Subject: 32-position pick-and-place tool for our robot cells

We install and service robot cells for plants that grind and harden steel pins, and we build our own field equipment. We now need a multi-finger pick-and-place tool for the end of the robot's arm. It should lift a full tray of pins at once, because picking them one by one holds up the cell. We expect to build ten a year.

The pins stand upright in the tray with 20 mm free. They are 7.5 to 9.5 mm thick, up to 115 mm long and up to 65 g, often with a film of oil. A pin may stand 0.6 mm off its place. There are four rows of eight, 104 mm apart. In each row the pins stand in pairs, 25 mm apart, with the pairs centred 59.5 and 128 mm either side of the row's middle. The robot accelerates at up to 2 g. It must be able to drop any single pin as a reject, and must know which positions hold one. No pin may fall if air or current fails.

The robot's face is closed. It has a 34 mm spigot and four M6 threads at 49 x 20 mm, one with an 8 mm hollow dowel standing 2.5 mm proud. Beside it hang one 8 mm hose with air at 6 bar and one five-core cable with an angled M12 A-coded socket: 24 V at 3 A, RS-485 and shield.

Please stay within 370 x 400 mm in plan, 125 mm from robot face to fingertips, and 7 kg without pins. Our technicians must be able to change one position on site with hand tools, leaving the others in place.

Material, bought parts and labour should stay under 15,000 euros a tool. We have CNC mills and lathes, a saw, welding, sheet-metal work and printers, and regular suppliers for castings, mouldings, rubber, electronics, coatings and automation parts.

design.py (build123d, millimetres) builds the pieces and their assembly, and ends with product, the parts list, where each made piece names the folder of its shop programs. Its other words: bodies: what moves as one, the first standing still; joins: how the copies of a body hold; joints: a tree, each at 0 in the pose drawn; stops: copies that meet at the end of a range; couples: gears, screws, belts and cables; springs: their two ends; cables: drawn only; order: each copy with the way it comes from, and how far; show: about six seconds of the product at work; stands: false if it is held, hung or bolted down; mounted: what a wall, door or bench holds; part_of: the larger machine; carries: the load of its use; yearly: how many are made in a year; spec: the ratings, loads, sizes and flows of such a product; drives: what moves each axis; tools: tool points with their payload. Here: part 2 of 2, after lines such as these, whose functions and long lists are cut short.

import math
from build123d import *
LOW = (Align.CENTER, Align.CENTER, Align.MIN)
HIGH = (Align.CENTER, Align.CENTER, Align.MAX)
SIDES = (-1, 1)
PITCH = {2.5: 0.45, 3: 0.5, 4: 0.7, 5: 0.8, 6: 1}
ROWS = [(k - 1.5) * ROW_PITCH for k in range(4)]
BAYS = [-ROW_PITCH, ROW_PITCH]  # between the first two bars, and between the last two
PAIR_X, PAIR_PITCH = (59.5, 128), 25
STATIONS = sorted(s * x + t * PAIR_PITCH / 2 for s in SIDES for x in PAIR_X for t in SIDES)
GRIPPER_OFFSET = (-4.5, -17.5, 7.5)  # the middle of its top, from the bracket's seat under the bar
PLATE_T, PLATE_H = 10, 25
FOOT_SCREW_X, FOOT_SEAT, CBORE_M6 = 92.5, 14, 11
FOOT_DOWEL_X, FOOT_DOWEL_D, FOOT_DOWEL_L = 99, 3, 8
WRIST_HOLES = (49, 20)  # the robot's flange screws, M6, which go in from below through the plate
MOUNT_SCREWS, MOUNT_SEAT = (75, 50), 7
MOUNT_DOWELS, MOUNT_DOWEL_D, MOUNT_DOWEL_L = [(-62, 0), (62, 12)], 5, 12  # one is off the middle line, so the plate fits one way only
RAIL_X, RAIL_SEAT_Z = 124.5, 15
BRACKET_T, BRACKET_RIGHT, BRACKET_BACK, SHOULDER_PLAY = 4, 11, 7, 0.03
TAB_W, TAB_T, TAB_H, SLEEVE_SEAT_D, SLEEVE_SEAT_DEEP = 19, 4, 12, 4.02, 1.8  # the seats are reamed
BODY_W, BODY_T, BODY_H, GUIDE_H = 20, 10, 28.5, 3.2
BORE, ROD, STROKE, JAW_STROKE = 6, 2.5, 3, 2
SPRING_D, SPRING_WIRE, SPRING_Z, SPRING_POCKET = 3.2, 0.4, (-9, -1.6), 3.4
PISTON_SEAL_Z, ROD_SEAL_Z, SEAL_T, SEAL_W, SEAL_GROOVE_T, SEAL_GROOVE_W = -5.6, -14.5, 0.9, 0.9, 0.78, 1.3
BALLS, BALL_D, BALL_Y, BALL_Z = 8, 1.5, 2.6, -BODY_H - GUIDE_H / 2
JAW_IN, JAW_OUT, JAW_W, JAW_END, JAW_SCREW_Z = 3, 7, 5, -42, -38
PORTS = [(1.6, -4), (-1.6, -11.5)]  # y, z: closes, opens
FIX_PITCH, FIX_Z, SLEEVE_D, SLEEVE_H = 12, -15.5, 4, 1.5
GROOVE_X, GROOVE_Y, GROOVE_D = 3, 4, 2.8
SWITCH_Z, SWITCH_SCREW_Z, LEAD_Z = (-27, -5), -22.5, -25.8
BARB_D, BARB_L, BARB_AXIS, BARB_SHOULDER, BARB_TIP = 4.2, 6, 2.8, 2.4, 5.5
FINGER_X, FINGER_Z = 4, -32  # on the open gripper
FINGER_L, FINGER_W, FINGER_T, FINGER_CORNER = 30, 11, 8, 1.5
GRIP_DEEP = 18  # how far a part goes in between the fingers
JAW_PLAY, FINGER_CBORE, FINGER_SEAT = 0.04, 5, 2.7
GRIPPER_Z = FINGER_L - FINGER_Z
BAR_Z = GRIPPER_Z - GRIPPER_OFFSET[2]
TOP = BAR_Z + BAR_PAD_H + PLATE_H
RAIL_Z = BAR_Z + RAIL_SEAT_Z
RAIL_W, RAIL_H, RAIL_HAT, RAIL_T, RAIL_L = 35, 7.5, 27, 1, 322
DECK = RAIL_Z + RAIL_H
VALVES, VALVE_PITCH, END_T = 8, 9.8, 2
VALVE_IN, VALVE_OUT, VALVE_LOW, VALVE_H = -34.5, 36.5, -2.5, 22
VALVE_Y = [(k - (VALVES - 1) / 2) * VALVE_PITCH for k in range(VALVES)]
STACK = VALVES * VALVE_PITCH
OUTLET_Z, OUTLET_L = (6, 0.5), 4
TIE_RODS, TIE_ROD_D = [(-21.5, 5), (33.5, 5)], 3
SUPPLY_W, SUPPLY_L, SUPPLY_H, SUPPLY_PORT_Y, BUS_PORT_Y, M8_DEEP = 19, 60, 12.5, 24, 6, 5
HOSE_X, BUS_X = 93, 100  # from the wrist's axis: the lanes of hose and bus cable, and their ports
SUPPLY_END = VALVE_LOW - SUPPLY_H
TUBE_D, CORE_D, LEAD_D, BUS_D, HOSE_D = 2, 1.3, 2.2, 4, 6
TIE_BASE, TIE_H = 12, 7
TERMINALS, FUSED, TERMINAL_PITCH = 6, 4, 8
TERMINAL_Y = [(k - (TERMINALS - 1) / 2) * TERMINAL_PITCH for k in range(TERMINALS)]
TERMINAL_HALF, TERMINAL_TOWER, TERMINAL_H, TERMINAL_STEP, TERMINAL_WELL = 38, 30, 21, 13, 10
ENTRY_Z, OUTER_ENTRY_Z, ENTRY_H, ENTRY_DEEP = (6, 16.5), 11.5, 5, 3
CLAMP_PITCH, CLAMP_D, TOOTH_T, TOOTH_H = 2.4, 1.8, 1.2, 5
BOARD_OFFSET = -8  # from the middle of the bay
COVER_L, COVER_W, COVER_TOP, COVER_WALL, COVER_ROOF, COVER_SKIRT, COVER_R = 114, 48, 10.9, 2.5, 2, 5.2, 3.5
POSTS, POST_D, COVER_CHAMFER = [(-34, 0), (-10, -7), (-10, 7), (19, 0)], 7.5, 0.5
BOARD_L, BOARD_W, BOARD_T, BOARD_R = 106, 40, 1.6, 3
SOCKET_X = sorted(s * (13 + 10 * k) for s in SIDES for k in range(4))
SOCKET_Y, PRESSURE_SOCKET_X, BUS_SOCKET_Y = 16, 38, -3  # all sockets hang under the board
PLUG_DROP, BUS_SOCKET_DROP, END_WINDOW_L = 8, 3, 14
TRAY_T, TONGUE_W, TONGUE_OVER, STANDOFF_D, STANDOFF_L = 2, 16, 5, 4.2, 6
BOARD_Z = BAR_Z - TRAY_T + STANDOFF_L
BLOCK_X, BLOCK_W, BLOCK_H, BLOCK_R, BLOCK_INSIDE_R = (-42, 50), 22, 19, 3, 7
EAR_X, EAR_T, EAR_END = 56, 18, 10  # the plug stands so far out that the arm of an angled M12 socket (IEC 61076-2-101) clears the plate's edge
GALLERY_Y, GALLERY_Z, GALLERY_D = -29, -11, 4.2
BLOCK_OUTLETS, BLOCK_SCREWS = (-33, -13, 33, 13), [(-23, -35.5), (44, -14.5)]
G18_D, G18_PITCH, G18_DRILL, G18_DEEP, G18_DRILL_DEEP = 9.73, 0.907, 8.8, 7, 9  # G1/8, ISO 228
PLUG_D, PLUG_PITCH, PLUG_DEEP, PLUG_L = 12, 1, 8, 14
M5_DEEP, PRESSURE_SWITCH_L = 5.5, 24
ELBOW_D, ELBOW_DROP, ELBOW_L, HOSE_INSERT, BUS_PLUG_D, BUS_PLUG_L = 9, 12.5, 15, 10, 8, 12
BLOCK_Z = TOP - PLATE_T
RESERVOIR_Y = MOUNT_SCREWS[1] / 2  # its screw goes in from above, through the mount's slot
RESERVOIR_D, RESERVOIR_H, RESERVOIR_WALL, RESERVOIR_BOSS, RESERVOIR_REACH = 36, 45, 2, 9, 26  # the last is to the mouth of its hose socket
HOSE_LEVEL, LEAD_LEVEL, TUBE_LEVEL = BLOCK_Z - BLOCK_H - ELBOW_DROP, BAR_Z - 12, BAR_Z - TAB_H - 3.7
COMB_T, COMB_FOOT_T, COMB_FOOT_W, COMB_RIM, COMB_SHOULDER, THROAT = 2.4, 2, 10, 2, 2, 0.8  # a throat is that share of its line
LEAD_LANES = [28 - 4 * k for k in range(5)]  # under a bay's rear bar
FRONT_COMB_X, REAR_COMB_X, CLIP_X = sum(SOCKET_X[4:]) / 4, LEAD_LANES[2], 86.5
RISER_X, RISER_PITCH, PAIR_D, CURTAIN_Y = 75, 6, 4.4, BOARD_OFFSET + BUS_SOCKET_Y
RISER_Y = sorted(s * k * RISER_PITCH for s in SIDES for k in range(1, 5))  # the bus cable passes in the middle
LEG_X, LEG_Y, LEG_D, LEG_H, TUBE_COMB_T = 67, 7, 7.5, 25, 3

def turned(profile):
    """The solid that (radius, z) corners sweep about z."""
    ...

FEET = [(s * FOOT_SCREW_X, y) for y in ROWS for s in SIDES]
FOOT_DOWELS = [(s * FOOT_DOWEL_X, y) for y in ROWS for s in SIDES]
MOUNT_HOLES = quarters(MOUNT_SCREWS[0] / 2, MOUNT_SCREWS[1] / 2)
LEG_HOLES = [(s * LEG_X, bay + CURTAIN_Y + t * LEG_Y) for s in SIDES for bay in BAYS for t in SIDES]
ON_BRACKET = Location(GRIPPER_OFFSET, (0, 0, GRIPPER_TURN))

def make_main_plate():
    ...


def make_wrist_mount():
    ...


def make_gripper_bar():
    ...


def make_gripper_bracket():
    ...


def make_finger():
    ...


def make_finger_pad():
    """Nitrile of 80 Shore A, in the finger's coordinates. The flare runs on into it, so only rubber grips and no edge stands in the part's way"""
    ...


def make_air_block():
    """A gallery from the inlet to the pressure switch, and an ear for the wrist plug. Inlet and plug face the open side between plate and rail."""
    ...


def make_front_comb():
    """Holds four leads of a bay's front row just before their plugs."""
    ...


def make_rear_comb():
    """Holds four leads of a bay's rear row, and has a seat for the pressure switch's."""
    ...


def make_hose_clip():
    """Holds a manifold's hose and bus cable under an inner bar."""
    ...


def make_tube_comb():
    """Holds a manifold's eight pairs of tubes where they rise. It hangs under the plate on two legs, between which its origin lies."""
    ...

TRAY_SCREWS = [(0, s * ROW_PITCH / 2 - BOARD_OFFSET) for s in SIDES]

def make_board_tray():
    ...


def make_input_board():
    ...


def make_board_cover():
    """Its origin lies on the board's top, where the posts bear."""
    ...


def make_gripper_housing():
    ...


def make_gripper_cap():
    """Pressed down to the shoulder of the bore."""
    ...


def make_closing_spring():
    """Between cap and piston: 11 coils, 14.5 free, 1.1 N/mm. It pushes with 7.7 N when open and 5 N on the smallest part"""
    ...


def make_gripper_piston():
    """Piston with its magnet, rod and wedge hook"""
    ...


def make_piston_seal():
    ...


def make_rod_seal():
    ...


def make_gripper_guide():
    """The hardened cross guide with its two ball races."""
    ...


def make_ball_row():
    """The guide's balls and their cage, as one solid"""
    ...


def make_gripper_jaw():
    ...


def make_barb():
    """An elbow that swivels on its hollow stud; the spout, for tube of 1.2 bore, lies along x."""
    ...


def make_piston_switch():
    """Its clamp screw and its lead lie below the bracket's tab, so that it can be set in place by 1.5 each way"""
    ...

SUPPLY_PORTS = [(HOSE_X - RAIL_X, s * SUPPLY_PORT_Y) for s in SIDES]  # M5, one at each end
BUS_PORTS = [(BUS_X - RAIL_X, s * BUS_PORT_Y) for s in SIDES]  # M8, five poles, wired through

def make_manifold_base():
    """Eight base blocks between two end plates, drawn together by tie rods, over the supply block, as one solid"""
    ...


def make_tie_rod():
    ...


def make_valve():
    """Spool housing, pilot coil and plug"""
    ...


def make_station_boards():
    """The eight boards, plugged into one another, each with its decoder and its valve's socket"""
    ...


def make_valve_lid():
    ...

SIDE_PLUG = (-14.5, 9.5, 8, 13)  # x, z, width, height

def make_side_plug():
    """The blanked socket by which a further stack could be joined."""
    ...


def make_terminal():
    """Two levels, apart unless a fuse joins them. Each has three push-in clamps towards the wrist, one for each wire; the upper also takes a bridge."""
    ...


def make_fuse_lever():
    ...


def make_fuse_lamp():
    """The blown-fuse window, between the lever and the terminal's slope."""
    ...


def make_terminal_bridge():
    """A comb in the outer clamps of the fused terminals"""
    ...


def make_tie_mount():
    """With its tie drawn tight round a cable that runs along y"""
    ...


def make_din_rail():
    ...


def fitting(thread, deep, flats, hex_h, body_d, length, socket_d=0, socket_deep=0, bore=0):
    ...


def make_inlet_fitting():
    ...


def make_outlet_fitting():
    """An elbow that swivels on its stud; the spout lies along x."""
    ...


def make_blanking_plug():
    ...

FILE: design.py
def make_bus_plug():
    """An angled M8 plug whose body can be turned; its cable leaves along x."""
    with BuildPart() as plug:
        Cylinder(8 / 2, M8_DEEP, align=HIGH)
        Cylinder(BUS_PLUG_D / 2 + 0.8, 6, align=LOW)
        Cylinder(BUS_PLUG_D / 2, ELBOW_DROP + BUS_PLUG_D / 2, align=LOW)
        with Locations(Location((BUS_PLUG_L, 0, ELBOW_DROP), (0, 90, 0))):
            Cylinder(BUS_PLUG_D / 2 - 0.5, BUS_PLUG_L, align=HIGH)
    return plug.part


def make_bus_terminator():
    with BuildPart() as plug:
        Cylinder(8 / 2, M8_DEEP, align=HIGH)
        Cylinder(BUS_PLUG_D / 2 + 0.8, 6, align=LOW)
        Cylinder(BUS_PLUG_D / 2, 15, align=LOW)
    return plug.part


def make_pressure_switch():
    return fitting(5, 4, 12, 5, 11.6, PRESSURE_SWITCH_L)


def make_vent_valve():
    return fitting(5, 4, 10, 9, 5, 14)


def make_air_reservoir():
    """Bosses inside it take its screw and the vent valve. It hangs down from z = 0, with a push-in socket for the hose towards -y."""
    r, inside, boss, low = RESERVOIR_D / 2, RESERVOIR_D / 2 - RESERVOIR_WALL, RESERVOIR_BOSS / 2, -RESERVOIR_H
    room = turned([(0, -9), (boss, -9), (boss, -RESERVOIR_WALL), (inside, -RESERVOIR_WALL), (inside, low + RESERVOIR_WALL), (boss, low + RESERVOIR_WALL), (boss, low + 7), (0, low + 7)])
    with BuildPart() as tank:
        Cylinder(r, RESERVOIR_H, align=HIGH)
        add(room, mode=Mode.SUBTRACT)
        with Locations(Location((0, -RESERVOIR_REACH, HOSE_LEVEL - BLOCK_Z), (90, 0, 0))):
            Cylinder(boss, HOSE_INSERT + 3, align=HIGH)
            CounterBoreHole(2.4 / 2, HOSE_D / 2, HOSE_INSERT, r)
        Cylinder(4 / 2, 7, align=HIGH, mode=Mode.SUBTRACT)
        with Locations((0, 0, low)):
            Cylinder(5 / 2, M5_DEEP, align=LOW, mode=Mode.SUBTRACT)
            Cylinder(1.5, 8, align=LOW, mode=Mode.SUBTRACT)
    return tank.part


def make_wrist_plug():
    return fitting(PLUG_D, PLUG_DEEP, 14, 4, PLUG_D, PLUG_L, 9, 8)


# Standard parts

def cap_screw(d, length):
    head, key = {2.5: (4.5, 2), 3: (5.5, 2.5), 4: (7, 3), 6: (10, 5)}[d]
    with BuildPart() as screw:
        Cylinder(head / 2, d, align=LOW)
        chamfer(screw.edges().sort_by(Axis.Z)[-1], 0.08 * d)
        Cylinder(d / 2, length, align=HIGH)
        with BuildSketch(Plane.XY.offset(d)):
            RegularPolygon(key / 2, 6, major_radius=False)
        extrude(amount=-0.55 * d, mode=Mode.SUBTRACT)
    return screw.part


def button_screw(d, length):
    head, high, key = {3: (5.7, 1.65, 2), 4: (7.6, 2.2, 2.5)}[d]
    body = turned([(0, -length), (d / 2, -length), (d / 2, 0), (head / 2, 0), (head / 2, 0.15 * high), (0.42 * head, 0.55 * high), (0.22 * head, high), (0, high)])
    with BuildPart() as screw:
        add(body)
        with BuildSketch(Plane.XY.offset(high)):
            RegularPolygon(key / 2, 6, major_radius=False)
        extrude(amount=-0.6 * high, mode=Mode.SUBTRACT)
    return screw.part


def dowel(d, length):
    with BuildPart() as pin:
        Cylinder(d / 2, length, align=LOW)
        chamfer(pin.edges().filter_by(GeomType.CIRCLE), 0.1 * d)
    return pin.part


def make_standoff():
    with BuildPart() as standoff:
        Cylinder(STANDOFF_D / 2, STANDOFF_L, align=LOW)
        Hole(3 / 2)
    return standoff.part


# Places
FLIP, HALF_TURN = Rot(180, 0, 0), Rot(0, 0, 180)
SEATS = [Pos(x, y, BAR_Z) for y in ROWS for x in STATIONS]
GRIPPERS = [seat * ON_BRACKET for seat in SEATS]
JAWS = [gripper * turn for gripper in GRIPPERS for turn in (Location(), HALF_TURN)]
QUARTERS = [(s, bay) for s in SIDES for bay in BAYS]
MANIFOLDS = [Location((s * RAIL_X, bay, DECK), (0, 0, 90 - 90 * s)) for s, bay in QUARTERS]
VALVE_PLACES = [manifold * Pos(0, y, 0) for manifold in MANIFOLDS for y in VALVE_Y]
TERMINAL_PLACES = [Pos(-RAIL_X, y, DECK) for y in TERMINAL_Y]
BOARDS = [Pos(0, bay + BOARD_OFFSET, BOARD_Z) for bay in BAYS]
BLOCK = Pos(0, 0, BLOCK_Z)
INLET, WRIST_PLUG = (BLOCK * Location((x, y, GALLERY_Z), (0, 90, 0)) for x, y in ((BLOCK_X[1], GALLERY_Y), (EAR_X, 0)))
PRESSURE_SWITCH = BLOCK * Location((BLOCK_X[0], GALLERY_Y, GALLERY_Z), (0, -90, 0))
TIES = [(-36, 0), (-54, 0)]
FRONT_COMBS = [Pos(s * FRONT_COMB_X, y, BAR_Z) for y in ROWS[::2] for s in SIDES]
REAR_COMBS = [Pos(s * REAR_COMB_X, y, BAR_Z) * HALF_TURN for y in ROWS[1::2] for s in SIDES]
HOSE_CLIPS = [Location((s * CLIP_X, y, BAR_Z), (0, 0, 90 - 90 * s)) for s in SIDES for y in ROWS[1:3]]
TUBE_COMBS = [Location((s * LEG_X, bay + CURTAIN_Y, BLOCK_Z), (0, 0, 90 - 90 * s)) for s, bay in QUARTERS]
HOSE_CORNERS = [(s * HOSE_X, y) for (s, _), y in zip(QUARTERS, (GALLERY_Y, 18, -22, 18))]
LINK_CORNERS = [(s * (RISER_X + 4), bay + CURTAIN_Y) for s, bay in QUARTERS]


def hanging(x, y, z, toward):
    """A fitting under a face, with its spout turned toward a point."""
    return Location((x, y, z), (0, 0, math.degrees(math.atan2(toward[1] - y, toward[0] - x)))) * FLIP


def under_manifold(k, x, inward, toward=None):
    """A port of manifold k, so far from its middle toward the tool's."""
    side, bay = QUARTERS[k]
    return hanging(side * x, bay - math.copysign(1, bay) * inward, DECK + SUPPLY_END, toward or (side * x, 0))


OUTLETS = [hanging(x, GALLERY_Y, BLOCK_Z - BLOCK_H, corner) for x, corner in zip(BLOCK_OUTLETS, HOSE_CORNERS)]
RESERVOIR, RESERVOIR_ELBOW = Pos(0, RESERVOIR_Y, BLOCK_Z), hanging(0, GALLERY_Y, BLOCK_Z - BLOCK_H, (0, RESERVOIR_Y))
SUPPLIES, BLANKS = ([under_manifold(k, HOSE_X, s * SUPPLY_PORT_Y) for k in range(len(QUARTERS))] for s in (1, -1))
LINK_PLUGS = [under_manifold(k, BUS_X, -BUS_PORT_Y, corner) for k, corner in enumerate(LINK_CORNERS)]
TRUNK_PLUGS, TERMINATORS = ([under_manifold(k, BUS_X, BUS_PORT_Y) for k in pair] for pair in ((0, 1), (2, 3)))

if __name__ == "__main__":
    bar, bracket, finger, tray, board, cover = make_gripper_bar(), make_gripper_bracket(), make_finger(), make_board_tray(), make_input_board(), make_board_cover()
    housing, cap, piston, guide, jaw = make_gripper_housing(), make_gripper_cap(), make_gripper_piston(), make_gripper_guide(), make_gripper_jaw()
    piston_seal, rod_seal, ball_row, barb, switch = make_piston_seal(), make_rod_seal(), make_ball_row(), make_barb(), make_piston_switch()
    base, tie_rod, valve, station_boards, lid, side_plug = make_manifold_base(), make_tie_rod(), make_valve(), make_station_boards(), make_valve_lid(), make_side_plug()
    rail, terminal, fuse_lever, fuse_lamp, outlet, standoff = make_din_rail(), make_terminal(), make_fuse_lever(), make_fuse_lamp(), make_outlet_fitting(), make_standoff()
    m6x16, m6x20, m4x12, m4x25, m25x6, m25x12 = cap_screw(6, 16), cap_screw(6, 20), cap_screw(4, 12), cap_screw(4, 25), cap_screw(2.5, 6), cap_screw(2.5, 12)
    m4x8, m3x16, tie_mount = button_screw(4, 8), button_screw(3, 16), make_tie_mount()
    pad, spring, front_comb, rear_comb, hose_clip, tube_comb = make_finger_pad(), make_closing_spring(), make_front_comb(), make_rear_comb(), make_hose_clip(), make_tube_comb()
    m3x8, m3x30, blank, bus_plug, terminator = button_screw(3, 8), cap_screw(3, 30), make_blanking_plug(), make_bus_plug(), make_bus_terminator()
    mount_dowel, foot_dowel = dowel(MOUNT_DOWEL_D, MOUNT_DOWEL_L), dowel(FOOT_DOWEL_D, FOOT_DOWEL_L)
    assembly = Compound(children=[
        Pos(0, 0, TOP) * make_main_plate(),  # Main plate-1
        Pos(0, 0, TOP) * make_wrist_mount(),  # Wrist mount-1
        *[Pos(x, y, TOP + MOUNT_SEAT) * m6x16 for x, y in MOUNT_HOLES],  # Mount screw
        *[Pos(x, y, TOP - MOUNT_DOWEL_L / 2) * mount_dowel for x, y in MOUNT_DOWELS],  # Mount dowel
        *[Pos(0, y, BAR_Z) * bar for y in ROWS],  # Gripper bar
        *[Pos(x, y, TOP - FOOT_SEAT) * m6x20 for x, y in FEET],  # Bar screw
        *[Pos(x, y, TOP - PLATE_H - FOOT_DOWEL_L / 2) * foot_dowel for x, y in FOOT_DOWELS],  # Bar dowel
        *[seat * bracket for seat in SEATS],  # Gripper bracket
        *[seat * Pos(0, 0, -BRACKET_T) * FLIP * m4x12 for seat in SEATS],  # Bracket screw
        *[place * housing for place in GRIPPERS],  # Gripper housing
        *[place * cap for place in GRIPPERS],  # Gripper cap
        *[place * piston for place in GRIPPERS],  # Gripper piston
        *[place * Pos(0, 0, SPRING_Z[0]) * spring for place in GRIPPERS],  # Closing spring
        *[place * piston_seal for place in GRIPPERS],  # Piston seal
        *[place * rod_seal for place in GRIPPERS],  # Rod seal
        *[place * guide for place in GRIPPERS],  # Gripper guide
        *[place * ball_row for place in JAWS],  # Ball row
        *[place * jaw for place in JAWS],  # Gripper jaw
        *[place * Pos(FINGER_X, 0, FINGER_Z) * finger for place in JAWS],  # Finger
        *[place * Pos(FINGER_X, 0, FINGER_Z) * pad for place in JAWS],  # Finger pad
        *[place * Location((FINGER_X + FINGER_T - FINGER_SEAT, 0, JAW_SCREW_Z), (0, 90, 0)) * m25x6 for place in JAWS],  # Finger screw
        *[place * Location((s * FIX_PITCH / 2, BODY_T / 2 + TAB_T, FIX_Z), (-90, 0, 0)) * m25x12 for place in GRIPPERS for s in SIDES],  # Gripper screw
        *[place * Location((BODY_W / 2, y, z), (0, 90, 0)) * barb for place in GRIPPERS for y, z in PORTS],  # Barb
        *[place * switch for place in GRIPPERS],  # Piston switch
        *[Pos(s * RAIL_X, 0, RAIL_Z) * rail for s in SIDES],  # DIN rail
        *[Pos(s * RAIL_X, y, RAIL_Z + RAIL_T) * m4x8 for s in SIDES for y in ROWS],  # Rail screw
        *[place * base for place in MANIFOLDS],  # Manifold base
        *[place * Pos(x, 0, z) * tie_rod for place in MANIFOLDS for x, z in TIE_RODS],  # Tie rod
        *[place * valve for place in VALVE_PLACES],  # Valve
        *[place * station_boards for place in MANIFOLDS],  # Station boards
        *[place * lid for place in VALVE_PLACES],  # Valve lid
        *[place * Location((SIDE_PLUG[0], s * (STACK / 2 + END_T), SIDE_PLUG[1]), (0, 0, 90 - 90 * s)) * side_plug for place in MANIFOLDS for s in SIDES],  # Side plug
        *[place * outlet for place in SUPPLIES],  # Supply fitting
        *[place * blank for place in BLANKS],  # Blanking plug
        *[place * bus_plug for place in LINK_PLUGS + TRUNK_PLUGS],  # Bus plug
        *[place * terminator for place in TERMINATORS],  # Bus terminator
        *[place * terminal for place in TERMINAL_PLACES],  # Terminal
        *[place * fuse_lever for place in TERMINAL_PLACES[-FUSED:]],  # Fuse lever
        *[place * fuse_lamp for place in TERMINAL_PLACES[-FUSED:]],  # Fuse lamp
        Pos(-RAIL_X, 0, DECK) * make_terminal_bridge(),  # Terminal bridge-1
        *[Location((x, y, BLOCK_Z), (0, 0, 90)) * tie_mount for x, y in TIES],  # Tie mount
        *[place * front_comb for place in FRONT_COMBS],  # Front comb
        *[place * rear_comb for place in REAR_COMBS],  # Rear comb
        *[place * hose_clip for place in HOSE_CLIPS],  # Hose clip
        *[place * Pos(0, 0, -COMB_FOOT_T) * FLIP * m3x8 for place in FRONT_COMBS + REAR_COMBS + HOSE_CLIPS],  # Comb screw
        *[place * tube_comb for place in TUBE_COMBS],  # Tube comb
        *[Pos(x, y, BLOCK_Z - LEG_H) * FLIP * m3x30 for x, y in LEG_HOLES],  # Leg screw
        *[place * Pos(0, 0, -STANDOFF_L) * tray for place in BOARDS],  # Board tray
        *[place * Pos(x, y, -STANDOFF_L) * standoff for place in BOARDS for x, y in POSTS],  # Standoff
        *[place * board for place in BOARDS],  # Input board
        *[place * Pos(0, 0, BOARD_T) * cover for place in BOARDS],  # Board cover
        *[place * Pos(x, y, BOARD_T + COVER_TOP) * m3x16 for place in BOARDS for x, y in POSTS],  # Cover screw
        *[place * Pos(x, y, -STANDOFF_L) * FLIP * m4x8 for place in BOARDS for x, y in TRAY_SCREWS],  # Tray screw
        BLOCK * make_air_block(),  # Air block-1
        *[BLOCK * Pos(x, y, -BLOCK_H) * FLIP * m4x25 for x, y in BLOCK_SCREWS],  # Block screw
        INLET * make_inlet_fitting(),  # Inlet fitting-1
        *[place * outlet for place in OUTLETS + [RESERVOIR_ELBOW]],  # Outlet fitting
        RESERVOIR * make_air_reservoir(),  # Air reservoir-1
        Pos(0, RESERVOIR_Y, TOP) * cap_screw(4, 16),  # Reservoir screw-1
        RESERVOIR * Pos(0, 0, -RESERVOIR_H) * FLIP * make_vent_valve(),  # Vent valve-1
        PRESSURE_SWITCH * make_pressure_switch(),  # Pressure switch-1
        WRIST_PLUG * make_wrist_plug(),  # Wrist plug-1
    ])


# The product

def made(name, material, finish, **more):
    return {name: {"folder": name.lower().replace(" ", "_"), "material": material, "finish": finish, **more}}


def bought(name, sold_as, finish, material, grams, **more):
    return {name: {"bought": sold_as, "finish": finish, "material": material, "grams": grams, **more}}


def thread(d, start, end, male=False, pitch=None):
    return {"male": male, "d": d, "pitch": pitch or PITCH[d], "from": list(start), "to": list(end)}


GRIPPER = "parallel air gripper, double acting with closing spring, bore 6, stroke 2 x 2, 4 to 8 bar"
MANIFOLD = "valve manifold with DIN rail clamp, 8 solenoid valves 5/2, 24 V 0.4 W each, RS-485 in and out"
TERMINAL = "two-level distribution terminal with DIN rail spring clip, 8 mm, 3 push-in clamps a level, 24 V 6 A, with fuse carrier 1 A"
ELBOW = "swivel elbow push-in fitting M5 for 6 mm hose"
PALE, SLATE, DARK = "#e4e5e6 anodised aluminium", "#6f748c anodised aluminium", "#38393a plastic"

pieces = {
    **made("Main plate", "aluminium 6061-T6", PALE),
    **made("Wrist mount", "aluminium 6061-T6", "#b9bed2 anodised aluminium"),
    **made("Gripper bar", "aluminium 6061-T6", PALE),
    **made("Gripper bracket", "aluminium 6061-T6", PALE),
    **made("Finger", "aluminium 7075-T6", SLATE),
    **made("Finger pad", "rubber NBR", "#8a8ea4 rubber"),
    **made("Front comb", "PETG", DARK),
    **made("Rear comb", "PETG", DARK),
    **made("Hose clip", "PETG", DARK),
    **made("Tube comb", "PETG", DARK),
    **made("Air block", "aluminium 6061-T6", PALE),
    **made("Board tray", "aluminium 5052-H32", "aluminium"),
    **made("Input board", "FR4", "green"),
    **made("Board cover", "PC", "#55e62a clear plastic"),
    **bought("Gripper housing", GRIPPER, "#a3a29c anodised aluminium", "aluminium", 14,
             threads=[thread(2.5, (s * FIX_PITCH / 2, BODY_T / 2 + SLEEVE_H, FIX_Z), (s * FIX_PITCH / 2, -BODY_T / 2, FIX_Z)) for s in SIDES]
             + [thread(3, (BODY_W / 2, y, z), (BODY_W / 2 - 3.2, y, z)) for y, z in PORTS]),
    **bought("Gripper cap", GRIPPER, "aluminium", "aluminium", 0.2),
    **bought("Gripper piston", GRIPPER, "stainless steel", "stainless steel", 1.4),
    **bought("Closing spring", GRIPPER, "steel", "spring steel", 0.11),
    **bought("Piston seal", GRIPPER, "black rubber", "rubber NBR", 0.02),
    **bought("Rod seal", GRIPPER, "black rubber", "rubber NBR", 0.01),
    **bought("Gripper guide", GRIPPER, "blackened steel", "steel", 1.9),
    **bought("Ball row", GRIPPER, "steel", "bearing steel", 0.13),
    **bought("Gripper jaw", GRIPPER, "blackened steel", "steel", 2.8, threads=[thread(2.5, (JAW_OUT, 0, JAW_SCREW_Z), (JAW_IN, 0, JAW_SCREW_Z))]),
    **bought("Barb", "swivel elbow barb fitting M3 for tube 2 x 1.2", "nickel", "brass", 0.8, threads=[thread(3, (0, 0, 0), (0, 0, -2.8), True)]),
    **bought("Piston switch", "magnetic cylinder switch for 2.8 mm C-slot, NPN, 24 V 10 mA, with clamp screw", "black plastic", "PA6", 0.3),
    **bought("DIN rail", "DIN rail EN 60715 TH 35-7.5, slotted, 322 long", "zinc steel", "steel", 105),
    **bought("Manifold base", MANIFOLD, DARK, "PBT-GF30", 175,
             threads=[thread(5, (*port, SUPPLY_END), (*port, SUPPLY_END + M5_DEEP)) for port in SUPPLY_PORTS] + [thread(8, (*port, SUPPLY_END), (*port, SUPPLY_END + M8_DEEP + 1), pitch=1) for port in BUS_PORTS]),
    **bought("Tie rod", MANIFOLD, "blackened steel", "steel", 4.4),
    **bought("Valve", MANIFOLD, "aluminium", "aluminium", 22),
    **bought("Station boards", MANIFOLD, "green plastic", "FR4", 7),
    **bought("Valve lid", MANIFOLD, "#d2d2d2 plastic", "PC", 2.5),
    **bought("Side plug", MANIFOLD, "#6f748c plastic", "PA6", 0.3),
    **bought("Terminal", TERMINAL, "#74788f plastic", "PA6", 18),
    **bought("Fuse lever", TERMINAL, "#2c2c29 plastic", "PA6", 3),
    **bought("Fuse lamp", TERMINAL, "#e6d2cc plastic", "PC", 0.1),
    **bought("Terminal bridge", "insulated insertion bridge, 4 poles at 8 mm", "#74788f plastic", "copper", 1.2),
    **bought("Tie mount", "self-adhesive mount 12 x 12 with cable tie 2.5", "white plastic", "PA6", 0.5),
    **bought("Inlet fitting", "push-in fitting G1/8 for 8 mm hose, with check valve", "nickel", "brass", 14, threads=[thread(G18_D, (0, 0, 0), (0, 0, -5.5), True, G18_PITCH)]),
    **bought("Outlet fitting", ELBOW, "nickel", "brass", 5, threads=[thread(5, (0, 0, 0), (0, 0, -4), True)]),
    **bought("Supply fitting", ELBOW, "nickel", "brass", 5, threads=[thread(5, (0, 0, 0), (0, 0, -4), True)]),
    **bought("Blanking plug", "blanking plug M5 with sealing ring", "nickel", "brass", 2, threads=[thread(5, (0, 0, 0), (0, 0, -4), True)]),
    **bought("Bus plug", "angled cable plug M8, 5 poles, keyed, 30 V 3 A", "black plastic", "TPU", 5, threads=[thread(8, (0, 0, 0), (0, 0, -M8_DEEP), True, 1)]),
    **bought("Bus terminator", "terminating plug M8, 5 poles, 120 ohms", "black plastic", "TPU", 4, threads=[thread(8, (0, 0, 0), (0, 0, -M8_DEEP), True, 1)]),
    **bought("Pressure switch", "pressure switch M5, set to 5 bar, NPN, 24 V 10 mA", "black plastic", "brass", 12, threads=[thread(5, (0, 0, 0), (0, 0, -4), True)]),
    **bought("Vent valve", "push-button vent valve M5", "nickel", "brass", 7, threads=[thread(5, (0, 0, 0), (0, 0, -4), True)]),
    **bought("Air reservoir", "air reservoir 32 cm3, 10 bar, with M4 fixing thread, M5 port and push-in socket for 6 mm hose", PALE, "aluminium", 37,
             threads=[thread(4, (0, 0, 0), (0, 0, -7)), thread(5, (0, 0, -RESERVOIR_H), (0, 0, M5_DEEP - RESERVOIR_H))]),
    **bought("Wrist plug", "panel plug M12 A-coded, positionable, 5 poles, 60 V 4 A, with wires", "nickel", "brass", 14, threads=[thread(PLUG_D, (0, 0, 0), (0, 0, -PLUG_DEEP), True, PLUG_PITCH)]),
    "Mount screw": {"bought": "ISO4762 M6x16"},
    "Bar screw": {"bought": "ISO4762 M6x20"},
    "Bracket screw": {"bought": "ISO4762 M4x12"},
    "Block screw": {"bought": "ISO4762 M4x25"},
    "Reservoir screw": {"bought": "ISO4762 M4x16"},
    "Finger screw": {"bought": "ISO4762 M2.5x6"},
    "Gripper screw": {"bought": "ISO4762 M2.5x12"},
    "Rail screw": {"bought": "ISO7380 M4x8"},
    "Tray screw": {"bought": "ISO7380 M4x8"},
    "Cover screw": {"bought": "ISO7380 M3x16"},
    "Comb screw": {"bought": "ISO7380 M3x8"},
    "Leg screw": {"bought": "ISO4762 M3x30"},
    "Mount dowel": {"bought": f"ISO2338 {MOUNT_DOWEL_D}x{MOUNT_DOWEL_L}"},
    "Bar dowel": {"bought": f"ISO2338 {FOOT_DOWEL_D}x{FOOT_DOWEL_L}"},
    "Standoff": {"bought": f"STANDOFF M3x{STANDOFF_L}"},
}


def at(place, x=0, y=0, z=0):
    return [round(v, 3) for v in (place * Pos(x, y, z)).position]


def way(place, x=0, y=0, z=0):
    return [round(v, 5) for v in ((place * Pos(x, y, z)).position - place.position).normalized()]


def copies(name, first, count=1):
    return [f"{name}-{k}" for k in range(first, first + count)]


def nth(name, k, each=1):
    """The copies that belong to unit k (from 0), where each unit has so many."""
    return copies(name, k * each + 1, each)


# At 6 bar it pushes with 17 N and pulls with 14 N; the jaws close with about 19 N in all, after friction, and the spring adds 5.6 N or more. It opens from 4 bar.
# The heaviest part, sped up by 2 g, pulls with 1.9 N. At the pressure switch's 5 bar the pads hold 12 N at a friction of 0.5, and 4.9 N at 0.2 on an oily part.
# Sleeves, shoulder, pilot and jaw slot let a fingertip stray 0.2 mm, and the wrist 0.3 at the far corner, of the 1.2 that the flare takes up.
PISTON_AREA, PART_KG = math.pi * BORE ** 2 / 4, 0.065
bodies, joints, couples, stops, springs, drives, tools = {"frame": ["Main plate-1"]}, [], [], [], [], [], []
for k, gripper in enumerate(GRIPPERS):
    name = f"piston {k + 1}"
    bodies[name] = nth("Gripper piston", k) + nth("Piston seal", k)
    joints.append({"name": name, "type": "slide", "on": "frame", "moves": name, "at": at(gripper, z=PISTON_SEAL_Z), "axis": [0, 0, -1], "range": [0, STROKE]})
    stops += [{"joint": name, "at": end, "between": nth("Gripper piston", k) + nth(met, k)} for end, met in ((0, "Gripper cap"), (STROKE, "Gripper housing"))]
    springs.append({"copy": f"Closing spring-{k + 1}", "from": ["frame", at(gripper, z=SPRING_Z[1])], "to": [name, at(gripper, z=SPRING_Z[0])]})
    drives.append({"joint": name, "by": nth("Gripper housing", k) + nth("Gripper piston", k), "rated": round(0.6 * PISTON_AREA), "peak": int(0.8 * PISTON_AREA), "speed": 150})
    tools.append({"on": f"Finger-{2 * k + 1}", "at": at(gripper, z=FINGER_Z - FINGER_L + GRIP_DEEP / 2), "payload_kg": PART_KG})
    for j in (2 * k, 2 * k + 1):
        jaw_name = f"jaw {j + 1}"
        bodies[jaw_name] = nth("Gripper jaw", j) + nth("Finger", j) + nth("Finger pad", j) + nth("Finger screw", j)
        joints.append({"name": jaw_name, "type": "slide", "on": "frame", "moves": jaw_name, "at": at(JAWS[j], JAW_OUT, 0, BALL_Z), "axis": way(JAWS[j], x=-1), "range": [0, JAW_STROKE]})
        couples.append({"follows": jaw_name, "drive": name, "ratio": JAW_STROKE / STROKE, "between": nth("Gripper jaw", j) + nth("Gripper piston", k)})

# The tool shakes in use, so the screws go in with medium thread locker. Those in cover and combs have a nylon patch instead, since locker crazes their plastics.
joins = ([[pin, "Main plate-1", "press"] for pin in copies("Mount dowel", 1, 2) + copies("Bar dowel", 1, len(FEET))]
         + [[standoff, f"Board tray-{k + 1}", "press"] for k in range(len(BAYS)) for standoff in nth("Standoff", k, len(POSTS))]
         + [[*nth("Gripper cap", k), *nth("Gripper housing", k), "press"] for k in range(len(GRIPPERS))]
         + [[*nth("Piston switch", k), *nth("Gripper housing", k), "clamp"] for k in range(len(GRIPPERS))]
         + [[base, f"DIN rail-{k + 1}", "clamp"] for k in range(2) for base in nth("Manifold base", k, len(BAYS))]
         + [[terminal, "DIN rail-1", "clamp"] for terminal in copies("Terminal", 1, TERMINALS)]
         + [["Terminal bridge-1", terminal, "clamp"] for terminal in copies("Terminal", 1, TERMINALS)[-FUSED:]]
         + [[*nth("Finger pad", j), *nth("Finger", j), "glue"] for j in range(len(JAWS))]
         + [[mount, "Main plate-1", "glue"] for mount in copies("Tie mount", 1, len(TIES))])


# Tubes and cables

def cable(d, finish, corners):
    """A cable along corners, each rounded to a little over three diameters."""
    points, radius = [Vector(*c) for c in corners], 3.1 * d
    ways = [(b - a).normalized() for a, b in zip(points, points[1:])]
    stations = [(points[0], ways[0])]
    for corner, before, after in zip(points[1:-1], ways, ways[1:]):
        reach = radius * math.tan(math.radians(before.get_angle(after)) / 2)
        stations += [(corner - before * reach, before), (corner + after * reach, after)]
    stations.append((points[-1], ways[-1]))
    kept = [now for now, last in zip(stations, [None] + stations) if not last or (now[0] - last[0]).length > 0.05]
    return {"d": d, "finish": finish, "through": [["frame", [round(v, 2) for v in point], [round(v, 4) for v in heading]] for point, heading in kept]}


# The two tubes of a gripper lie one over the other, and rise side by side through their comb. A rank counts the stations from the middle of the bar
TUBE_APART, GAP_X, RISER_TOP = TUBE_D + 0.2, GRIPPER_OFFSET[0] + PAIR_PITCH / 2, GRIPPER_Z + 2
VALVE_OF_RANK, LANE_END = (3, 0, 1, 2), (24, 4, 4, 4)  # in a bay's front row
REAR_GATES = ([(62, 0)], [], [(89, 17.5)], [(97.5, 4)])  # in its rear row: round the other risers


def station(k):
    """Row, column, rank and side of gripper k."""
    row, column = divmod(k, len(STATIONS))
    return row, column, int(abs(column - (len(STATIONS) - 1) / 2)), math.copysign(1, STATIONS[column])


def gripper_tubes(k):
    """The closing and the opening tube of gripper k, down from its elbows and up to its valve. A front row's go back between the grippers and under the bar."""
    row, column, rank, side = station(k)
    bay, rear, lane = BAYS[row // 2], row % 2, STATIONS[column] + GAP_X
    valve = VALVES - 1 - VALVE_OF_RANK[rank] if rear else VALVE_OF_RANK[rank]
    foot, mouth, valve_y, tubes = Vector(side * RISER_X, bay + CURTAIN_Y + RISER_Y[valve]), RAIL_X + VALVE_IN - OUTLET_L, bay + VALVE_Y[valve], []
    for (y, z), layer, inward, outlet_z, knee in zip(PORTS, (rear, 1 - rear), (1, -1), OUTLET_Z, (4, 3.6)):
        spout = at(GRIPPERS[k], BODY_W / 2 + BARB_AXIS, y, z - BARB_SHOULDER)
        if not rear:
            run = [spout[:2], (lane, spout[1] + 7.4), (lane, ROWS[row] + LANE_END[rank])]
        else:
            round_corner = [(spout[0] - 3, spout[1] - 12)] * (side > 0 and rank > 1)
            run = [spout[:2], *round_corner, *[(side * x, bay + y) for x, y in REAR_GATES[rank]]]
        across = (foot - Vector(*run[-1])).normalized().rotate(Axis.Z, 90)
        riser = tuple(foot - across * math.copysign(TUBE_APART / 2, across.dot(Vector(side * mouth, valve_y) - foot)) * inward)[:2]
        corners = [spout, *[(*point, TUBE_LEVEL - layer * TUBE_APART) for point in run + [riser]], (*riser, RISER_TOP)]
        tubes.append(cable(TUBE_D, "clear", corners + [(side * x, valve_y, DECK + outlet_z) for x in (mouth - knee, mouth + OUTLET_L)]))
    return tubes


def behind(gripper, rank):
    """Where a lead turns to run along its bar, beside those of the other ranks."""
    return at(gripper, -GROOVE_X, BODY_T / 2 + 17.5 + 2.7 * rank)[:2]


def plugged_lead(start, run):
    """Along the leads' layer, and up into a socket."""
    return cable(LEAD_D, "grey rubber", [*start, *[(*point, LEAD_LEVEL) for point in run], (*run[-1], BOARD_Z - PLUG_DROP), (*run[-1], BOARD_Z)])


def switch_lead(k):
    """From the switch of gripper k, along the bar and through a comb to its socket."""
    row, column, rank, side = station(k)
    board_y, corner = BAYS[row // 2] + BOARD_OFFSET, behind(GRIPPERS[k], rank)
    if row % 2:
        lane = side * LEAD_LANES[rank]
        run = [(lane, corner[1]), (lane, board_y + 2 * SOCKET_Y), (side * SOCKET_X[-1 - rank], board_y + SOCKET_Y)]
    else:
        run = [(SOCKET_X[column], corner[1]), (SOCKET_X[column], board_y - SOCKET_Y)]
    return plugged_lead([at(GRIPPERS[k], -GROOVE_X, BODY_T / 2 + out, LEAD_Z) for out in (-0.1, 3)], [corner, *run])


def pressure_lead():
    """Down to the second bar, and on beside its leads to the front board."""
    start, knee = (at(PRESSURE_SWITCH, z=PRESSURE_SWITCH_L + out) for out in (0, 7.5))
    y, lane, board_y = behind(GRIPPERS[len(STATIONS)], 4)[1], -LEAD_LANES[4], BAYS[0] + BOARD_OFFSET
    return plugged_lead([start, knee], [(knee[0], y), (lane, y), (lane, board_y + 2 * SOCKET_Y), (0, board_y), (PRESSURE_SOCKET_X, board_y)])


def supply_hose(k):
    start, end = (at(elbow, ELBOW_L - HOSE_INSERT, 0, ELBOW_DROP) for elbow in (OUTLETS[k], SUPPLIES[k]))
    return cable(HOSE_D, "clear", [start, (*HOSE_CORNERS[k], HOSE_LEVEL), end])


def reservoir_hose():
    """Straight from the air block's middle elbow into the reservoir."""
    return cable(HOSE_D, "clear", [at(RESERVOIR_ELBOW, ELBOW_L - HOSE_INSERT, 0, ELBOW_DROP), at(RESERVOIR, 0, HOSE_INSERT - RESERVOIR_REACH, HOSE_LEVEL - BLOCK_Z)])


def bus_link(k):
    (side, bay), z = QUARTERS[k], BOARD_Z - BUS_SOCKET_DROP
    dip = [(side * x, bay + CURTAIN_Y, height) for x, height in ((BOARD_L / 2, z), (COVER_L / 2 + 3, z), (RISER_X - 4, HOSE_LEVEL))]
    return cable(BUS_D, "grey rubber", [*dip, (*LINK_CORNERS[k], HOSE_LEVEL), at(LINK_PLUGS[k], BUS_PLUG_L, 0, ELBOW_DROP)])


# Three cables end at the terminals: the front trunk, the rear trunk and the wrist plug's. Each has its own clamp on every level that it uses
ENTRY_X = (TERMINAL_HALF - RAIL_X, TERMINAL_TOWER - RAIL_X)  # lower and upper level
CORE_X = [ENTRY_X[0] + 4.5 + 1.5 * k for k in range(6)]  # where their cores go down
TRUNK_ENDS = [((CORE_X[2 * k] + CORE_X[2 * k + 1]) / 2, y, HOSE_LEVEL + 12.5) for k, y in enumerate((-12, 0))]
SLEEVE_END, TRUNK_CORNER_Y = (TIES[-1][0] - 4, 0, BLOCK_Z - TIE_H), (-32, 14)
COMMON_CORES = [("grey plastic", 0, 1), ("blue plastic", 0, 0), ("white plastic", 1, 1), ("black plastic", 1, 0)]  # colour, terminal, level: shield, 0 V, A, B


def out_of_clamp(k, clamp, terminal, level):
    """The corners of a core of cable k, out of its clamp and down."""
    x, y, z = CORE_X[2 * k + level], TERMINAL_Y[terminal] + clamp * CLAMP_PITCH, DECK + ENTRY_Z[level]
    return [(ENTRY_X[level] - ENTRY_DEEP, y, z), (x, y, z), (x, y, SLEEVE_END[2])]

def trunk(k):
    """From the terminals to the left manifold of bay k, and its six cores."""
    x, y, z = TRUNK_ENDS[k]
    cores = COMMON_CORES + [(finish, TERMINALS - FUSED + 2 * k + n, 0) for n, finish in enumerate(("brown plastic", "red plastic"))]
    jacket = cable(BUS_D, "grey rubber", [(x, y, z), (x, y, HOSE_LEVEL), (-BUS_X, TRUNK_CORNER_Y[k], HOSE_LEVEL), at(TRUNK_PLUGS[k], BUS_PLUG_L, 0, ELBOW_DROP)])
    return [jacket, *[cable(CORE_D, finish, out_of_clamp(k, SIDES[k], terminal, level) + [(CORE_X[2 * k + level], y, z + rise) for rise in (3.5, 0)]) for finish, terminal, level in cores]]


def plug_wires():
    """The wrist plug's five wires in their sleeve, through the ties, and each on to its clamp."""
    x, y, z = SLEEVE_END
    sleeve = cable(BUS_D, "black plastic", [at(WRIST_PLUG, z=-PLUG_DEEP), at(WRIST_PLUG, z=-EAR_T - 6), (0, y, z), SLEEVE_END])
    return [sleeve, *[cable(CORE_D, finish, out_of_clamp(2, 0, terminal, level) + [(x - 4, y, z), SLEEVE_END]) for finish, terminal, level in COMMON_CORES + [("brown plastic", 2, 1)]]]


# Air: 6 bar from the robot. Its 8 mm hose and its cable, with an angled M12 socket, come down outside the wrist, between the plate and the right rail.
#   Inlet with check valve, air block, a 6 mm hose to the reservoir and to each manifold, two 2 mm tubes from each valve to its gripper. The hand-worked vent valve lets the air off for service.
#   A valve without current feeds its upper outlet, which closes the gripper. The pressure switch reads what the grippers get, and stops the robot under 5 bar.
# 24 V, 3 A from the robot's cabinet, cut by the cell's emergency stop, and RS-485 at 115.2 kbaud: wrist plug (M12, 4 A), wires of 0.34 mm2, terminals.
#   Terminal 1: 0 V below, shield above. Terminal 2: B below, A above. Terminals 3 to 6: 24 V above, bridged, and each one's fused outlet below. No clamp has more than one wire.
#   Fuse 3 and 5, 1 A: front and rear input board, 0.25 A each. Fuse 4 and 6, 1 A: front and rear manifolds, 16 coils of 17 mA each.
#   In each bay one chain of 5 x 0.2 mm2 (24 V for the board, 24 V for the valves, 0 V, A, B) runs from the terminals through the left manifold and the board to the right manifold and its terminator.
#   Each coil is driven by the station board under it. Each piston switch (NPN, 10 mA) has a three-core lead to its keyed socket on the board of its bay, and so has the pressure switch, on the front board.
# 5 V, 30 mA: each board's own regulator, for its controller and line driver. The inputs work at 24 V, and bear 30 V on their signal wire.
cables = [
    *[tube for k in range(len(GRIPPERS)) for tube in gripper_tubes(k)],
    *[switch_lead(k) for k in range(len(GRIPPERS))],
    pressure_lead(),
    *[supply_hose(k) for k in range(len(QUARTERS))],
    reservoir_hose(),
    *[bus_link(k) for k in range(len(QUARTERS))],
    *[line for k in range(len(BAYS)) for line in trunk(k)],
    *plug_wires(),
]


# Order of assembly

UP, DOWN = [0, 0, 1], [0, 0, -1]


def put(names, side, travel):
    return {"put": names, "from": side, "travel": travel}


def gripper_steps(k):
    gripper = GRIPPERS[k]
    unit = [copy for name in ("Gripper housing", "Gripper cap", "Gripper piston", "Closing spring", "Piston seal", "Rod seal", "Gripper guide") for copy in nth(name, k)]
    steps = [{"put": unit + nth("Ball row", k, 2) + nth("Gripper jaw", k, 2)}, put(nth("Barb", k, 2), way(gripper, x=1), 10), put(nth("Piston switch", k), UP, 30)]
    for j in (2 * k, 2 * k + 1):
        padded = {"group": f"finger {j + 1}", "steps": [{"put": nth("Finger", j)}, put(nth("Finger pad", j), way(JAWS[j], x=-1), 6)]}
        steps += [padded, put([f"@finger {j + 1}"], way(JAWS[j], x=1), 10), put(nth("Finger screw", j), way(JAWS[j], x=1), 12)]
    return {"group": f"station {k + 1}", "steps": steps + [put(nth("Gripper bracket", k), way(gripper, y=1), 10), put(nth("Gripper screw", k, 2), way(gripper, y=1), 30)]}


def board_steps(k):
    return {"group": f"inputs {k + 1}", "steps": [{"put": nth("Board tray", k)}, put(nth("Standoff", k, len(POSTS)), DOWN, 10), put(nth("Input board", k), UP, 10),
                                                  put(nth("Board cover", k), UP, 20), put(nth("Cover screw", k, len(POSTS)), UP, 20)]}


def terminal_step(k):
    fuse = k - (TERMINALS - FUSED)
    return put(nth("Terminal", k) + (nth("Fuse lever", fuse) + nth("Fuse lamp", fuse)) * (fuse >= 0), [0, 1, 0], 190)


def manifold_steps(k):
    counts = {"Manifold base": 1, "Tie rod": len(TIE_RODS), "Valve": VALVES, "Station boards": 1, "Valve lid": VALVES, "Side plug": 2}
    second_plug = nth("Bus plug", len(LINK_PLUGS) + k) if k < len(TRUNK_PLUGS) else nth("Bus terminator", k - len(TRUNK_PLUGS))
    return [put([copy for name, each in counts.items() for copy in nth(name, k, each)], [0, SIDES[k % 2], 0], 110),
            put(nth("Supply fitting", k) + nth("Blanking plug", k), DOWN, 10), put(nth("Bus plug", k) + second_plug, DOWN, 10)]


order = [
    {"put": ["Main plate-1"]},
    put(copies("Mount dowel", 1, 2), UP, 15),
    put(copies("Bar dowel", 1, len(FEET)), DOWN, 10),
    put(["Wrist mount-1"], UP, 20),
    put(copies("Mount screw", 1, 4), UP, 30),
    {"group": "air", "steps": [{"put": ["Air block-1"]}, put(["Inlet fitting-1", "Wrist plug-1"], [1, 0, 0], 15),
                               put(copies("Outlet fitting", 1, len(OUTLETS) + 1), DOWN, 10), put(["Pressure switch-1"], [-1, 0, 0], 10)]},
    put(["@air"], DOWN, 45),
    put(copies("Block screw", 1, 2), DOWN, 40),
    put(["Air reservoir-1"], [0, 1, 0], 15),  # pushed onto its short hose, which is in the elbow by then
    put(["Reservoir screw-1"], UP, 40),
    put(["Vent valve-1"], DOWN, 10),
    put(copies("Tie mount", 1, len(TIES)), DOWN, 45),
    put(copies("Tube comb", 1, len(TUBE_COMBS)), DOWN, 20),
    put(copies("Leg screw", 1, len(LEG_HOLES)), DOWN, 35),
    put(copies("Gripper bar", 1, len(ROWS)), DOWN, 15),
    put(copies("Bar screw", 1, len(FEET)), UP, 40),
    put(copies("Front comb", 1, len(FRONT_COMBS)) + copies("Rear comb", 1, len(REAR_COMBS)) + copies("Hose clip", 1, len(HOSE_CLIPS)), DOWN, 15),
    put(copies("Comb screw", 1, len(FRONT_COMBS + REAR_COMBS + HOSE_CLIPS)), DOWN, 25),
    *[step for k in range(len(GRIPPERS)) for step in (gripper_steps(k), put([f"@station {k + 1}"], DOWN, 75), put(nth("Bracket screw", k), DOWN, 60))],
    {"group": "left rail", "steps": [{"put": ["DIN rail-1"]}, *map(terminal_step, range(TERMINALS)), put(["Terminal bridge-1"], [-1, 0, 0], 10), *manifold_steps(0), *manifold_steps(1)]},
    {"group": "right rail", "steps": [{"put": ["DIN rail-2"]}, *manifold_steps(2), *manifold_steps(3)]},
    put(["@left rail"], UP, 70),
    put(["@right rail"], UP, 70),
    put(copies("Rail screw", 1, 2 * len(ROWS)), UP, 45),
    # Each board goes in last, and comes out the same way with its cover on: two screws, and the plugs, which latch from below
    *[step for k in range(len(BAYS)) for step in (board_steps(k), put([f"@inputs {k + 1}"], DOWN, 75))],
    put(copies("Tray screw", 1, 4), DOWN, 60),
    # Tubes and cables are laid now. On site the whole tool is screwed to the robot from below, and hose and cable are plugged in from the side
]


def grip(stations, stroke, seconds):
    return {"move": {f"piston {k + 1}": stroke for k in stations}, "seconds": seconds}


EVERY = range(len(GRIPPERS))
product = {
    "name": "32-station pick-and-place end-of-arm tool",
    "yearly": 10,
    "pieces": pieces,
    "bodies": bodies,
    "joins": joins,
    "joints": joints,
    "couples": couples,
    "stops": stops,
    "springs": springs,
    "drives": drives,
    "tools": tools,
    "cables": cables,
    "order": order,
    "show": [grip(EVERY, STROKE, 1.4), grip((2, 5), 0, 1), *[grip(EVERY[k:k + len(STATIONS)], 0, 0.9) for k in EVERY[::len(STATIONS)]]],
    "stands": False,
    "mounted": ["Wrist mount-1"],
    "part_of": "industrial robot",
    "carries": [{"on": copies("Finger", 1, len(JAWS)), "newtons": round(3 * 9.81 * PART_KG * len(GRIPPERS))}],  # a full pick, sped up by 2 g
    "spec": {
        "grams": 6350,
        "volts": 24,
        "watts": 24,
        "work": [{"drive": "piston 1", "by": "fluid", "out": "jaw 1", "travel": JAW_STROKE, "newtons": 9.5, "rated": round(0.6 * PISTON_AREA)}],  # each jaw, 19 for the pair
        "mates": [["Wrist mount-1", f"PCD {math.hypot(*WRIST_HOLES):.1f}"], ["Wrist plug-1", f"M{PLUG_D}x{PLUG_PITCH}"]],  # the robot also meets the push-in inlet for 8 mm hose
        "flows": [{"of": "air", "bar": 6, "in": at(INLET, z=12), "out": at(outlet, ELBOW_L - HOSE_INSERT / 2, 0, ELBOW_DROP), "bore": 2} for outlet in OUTLETS],
    },
}
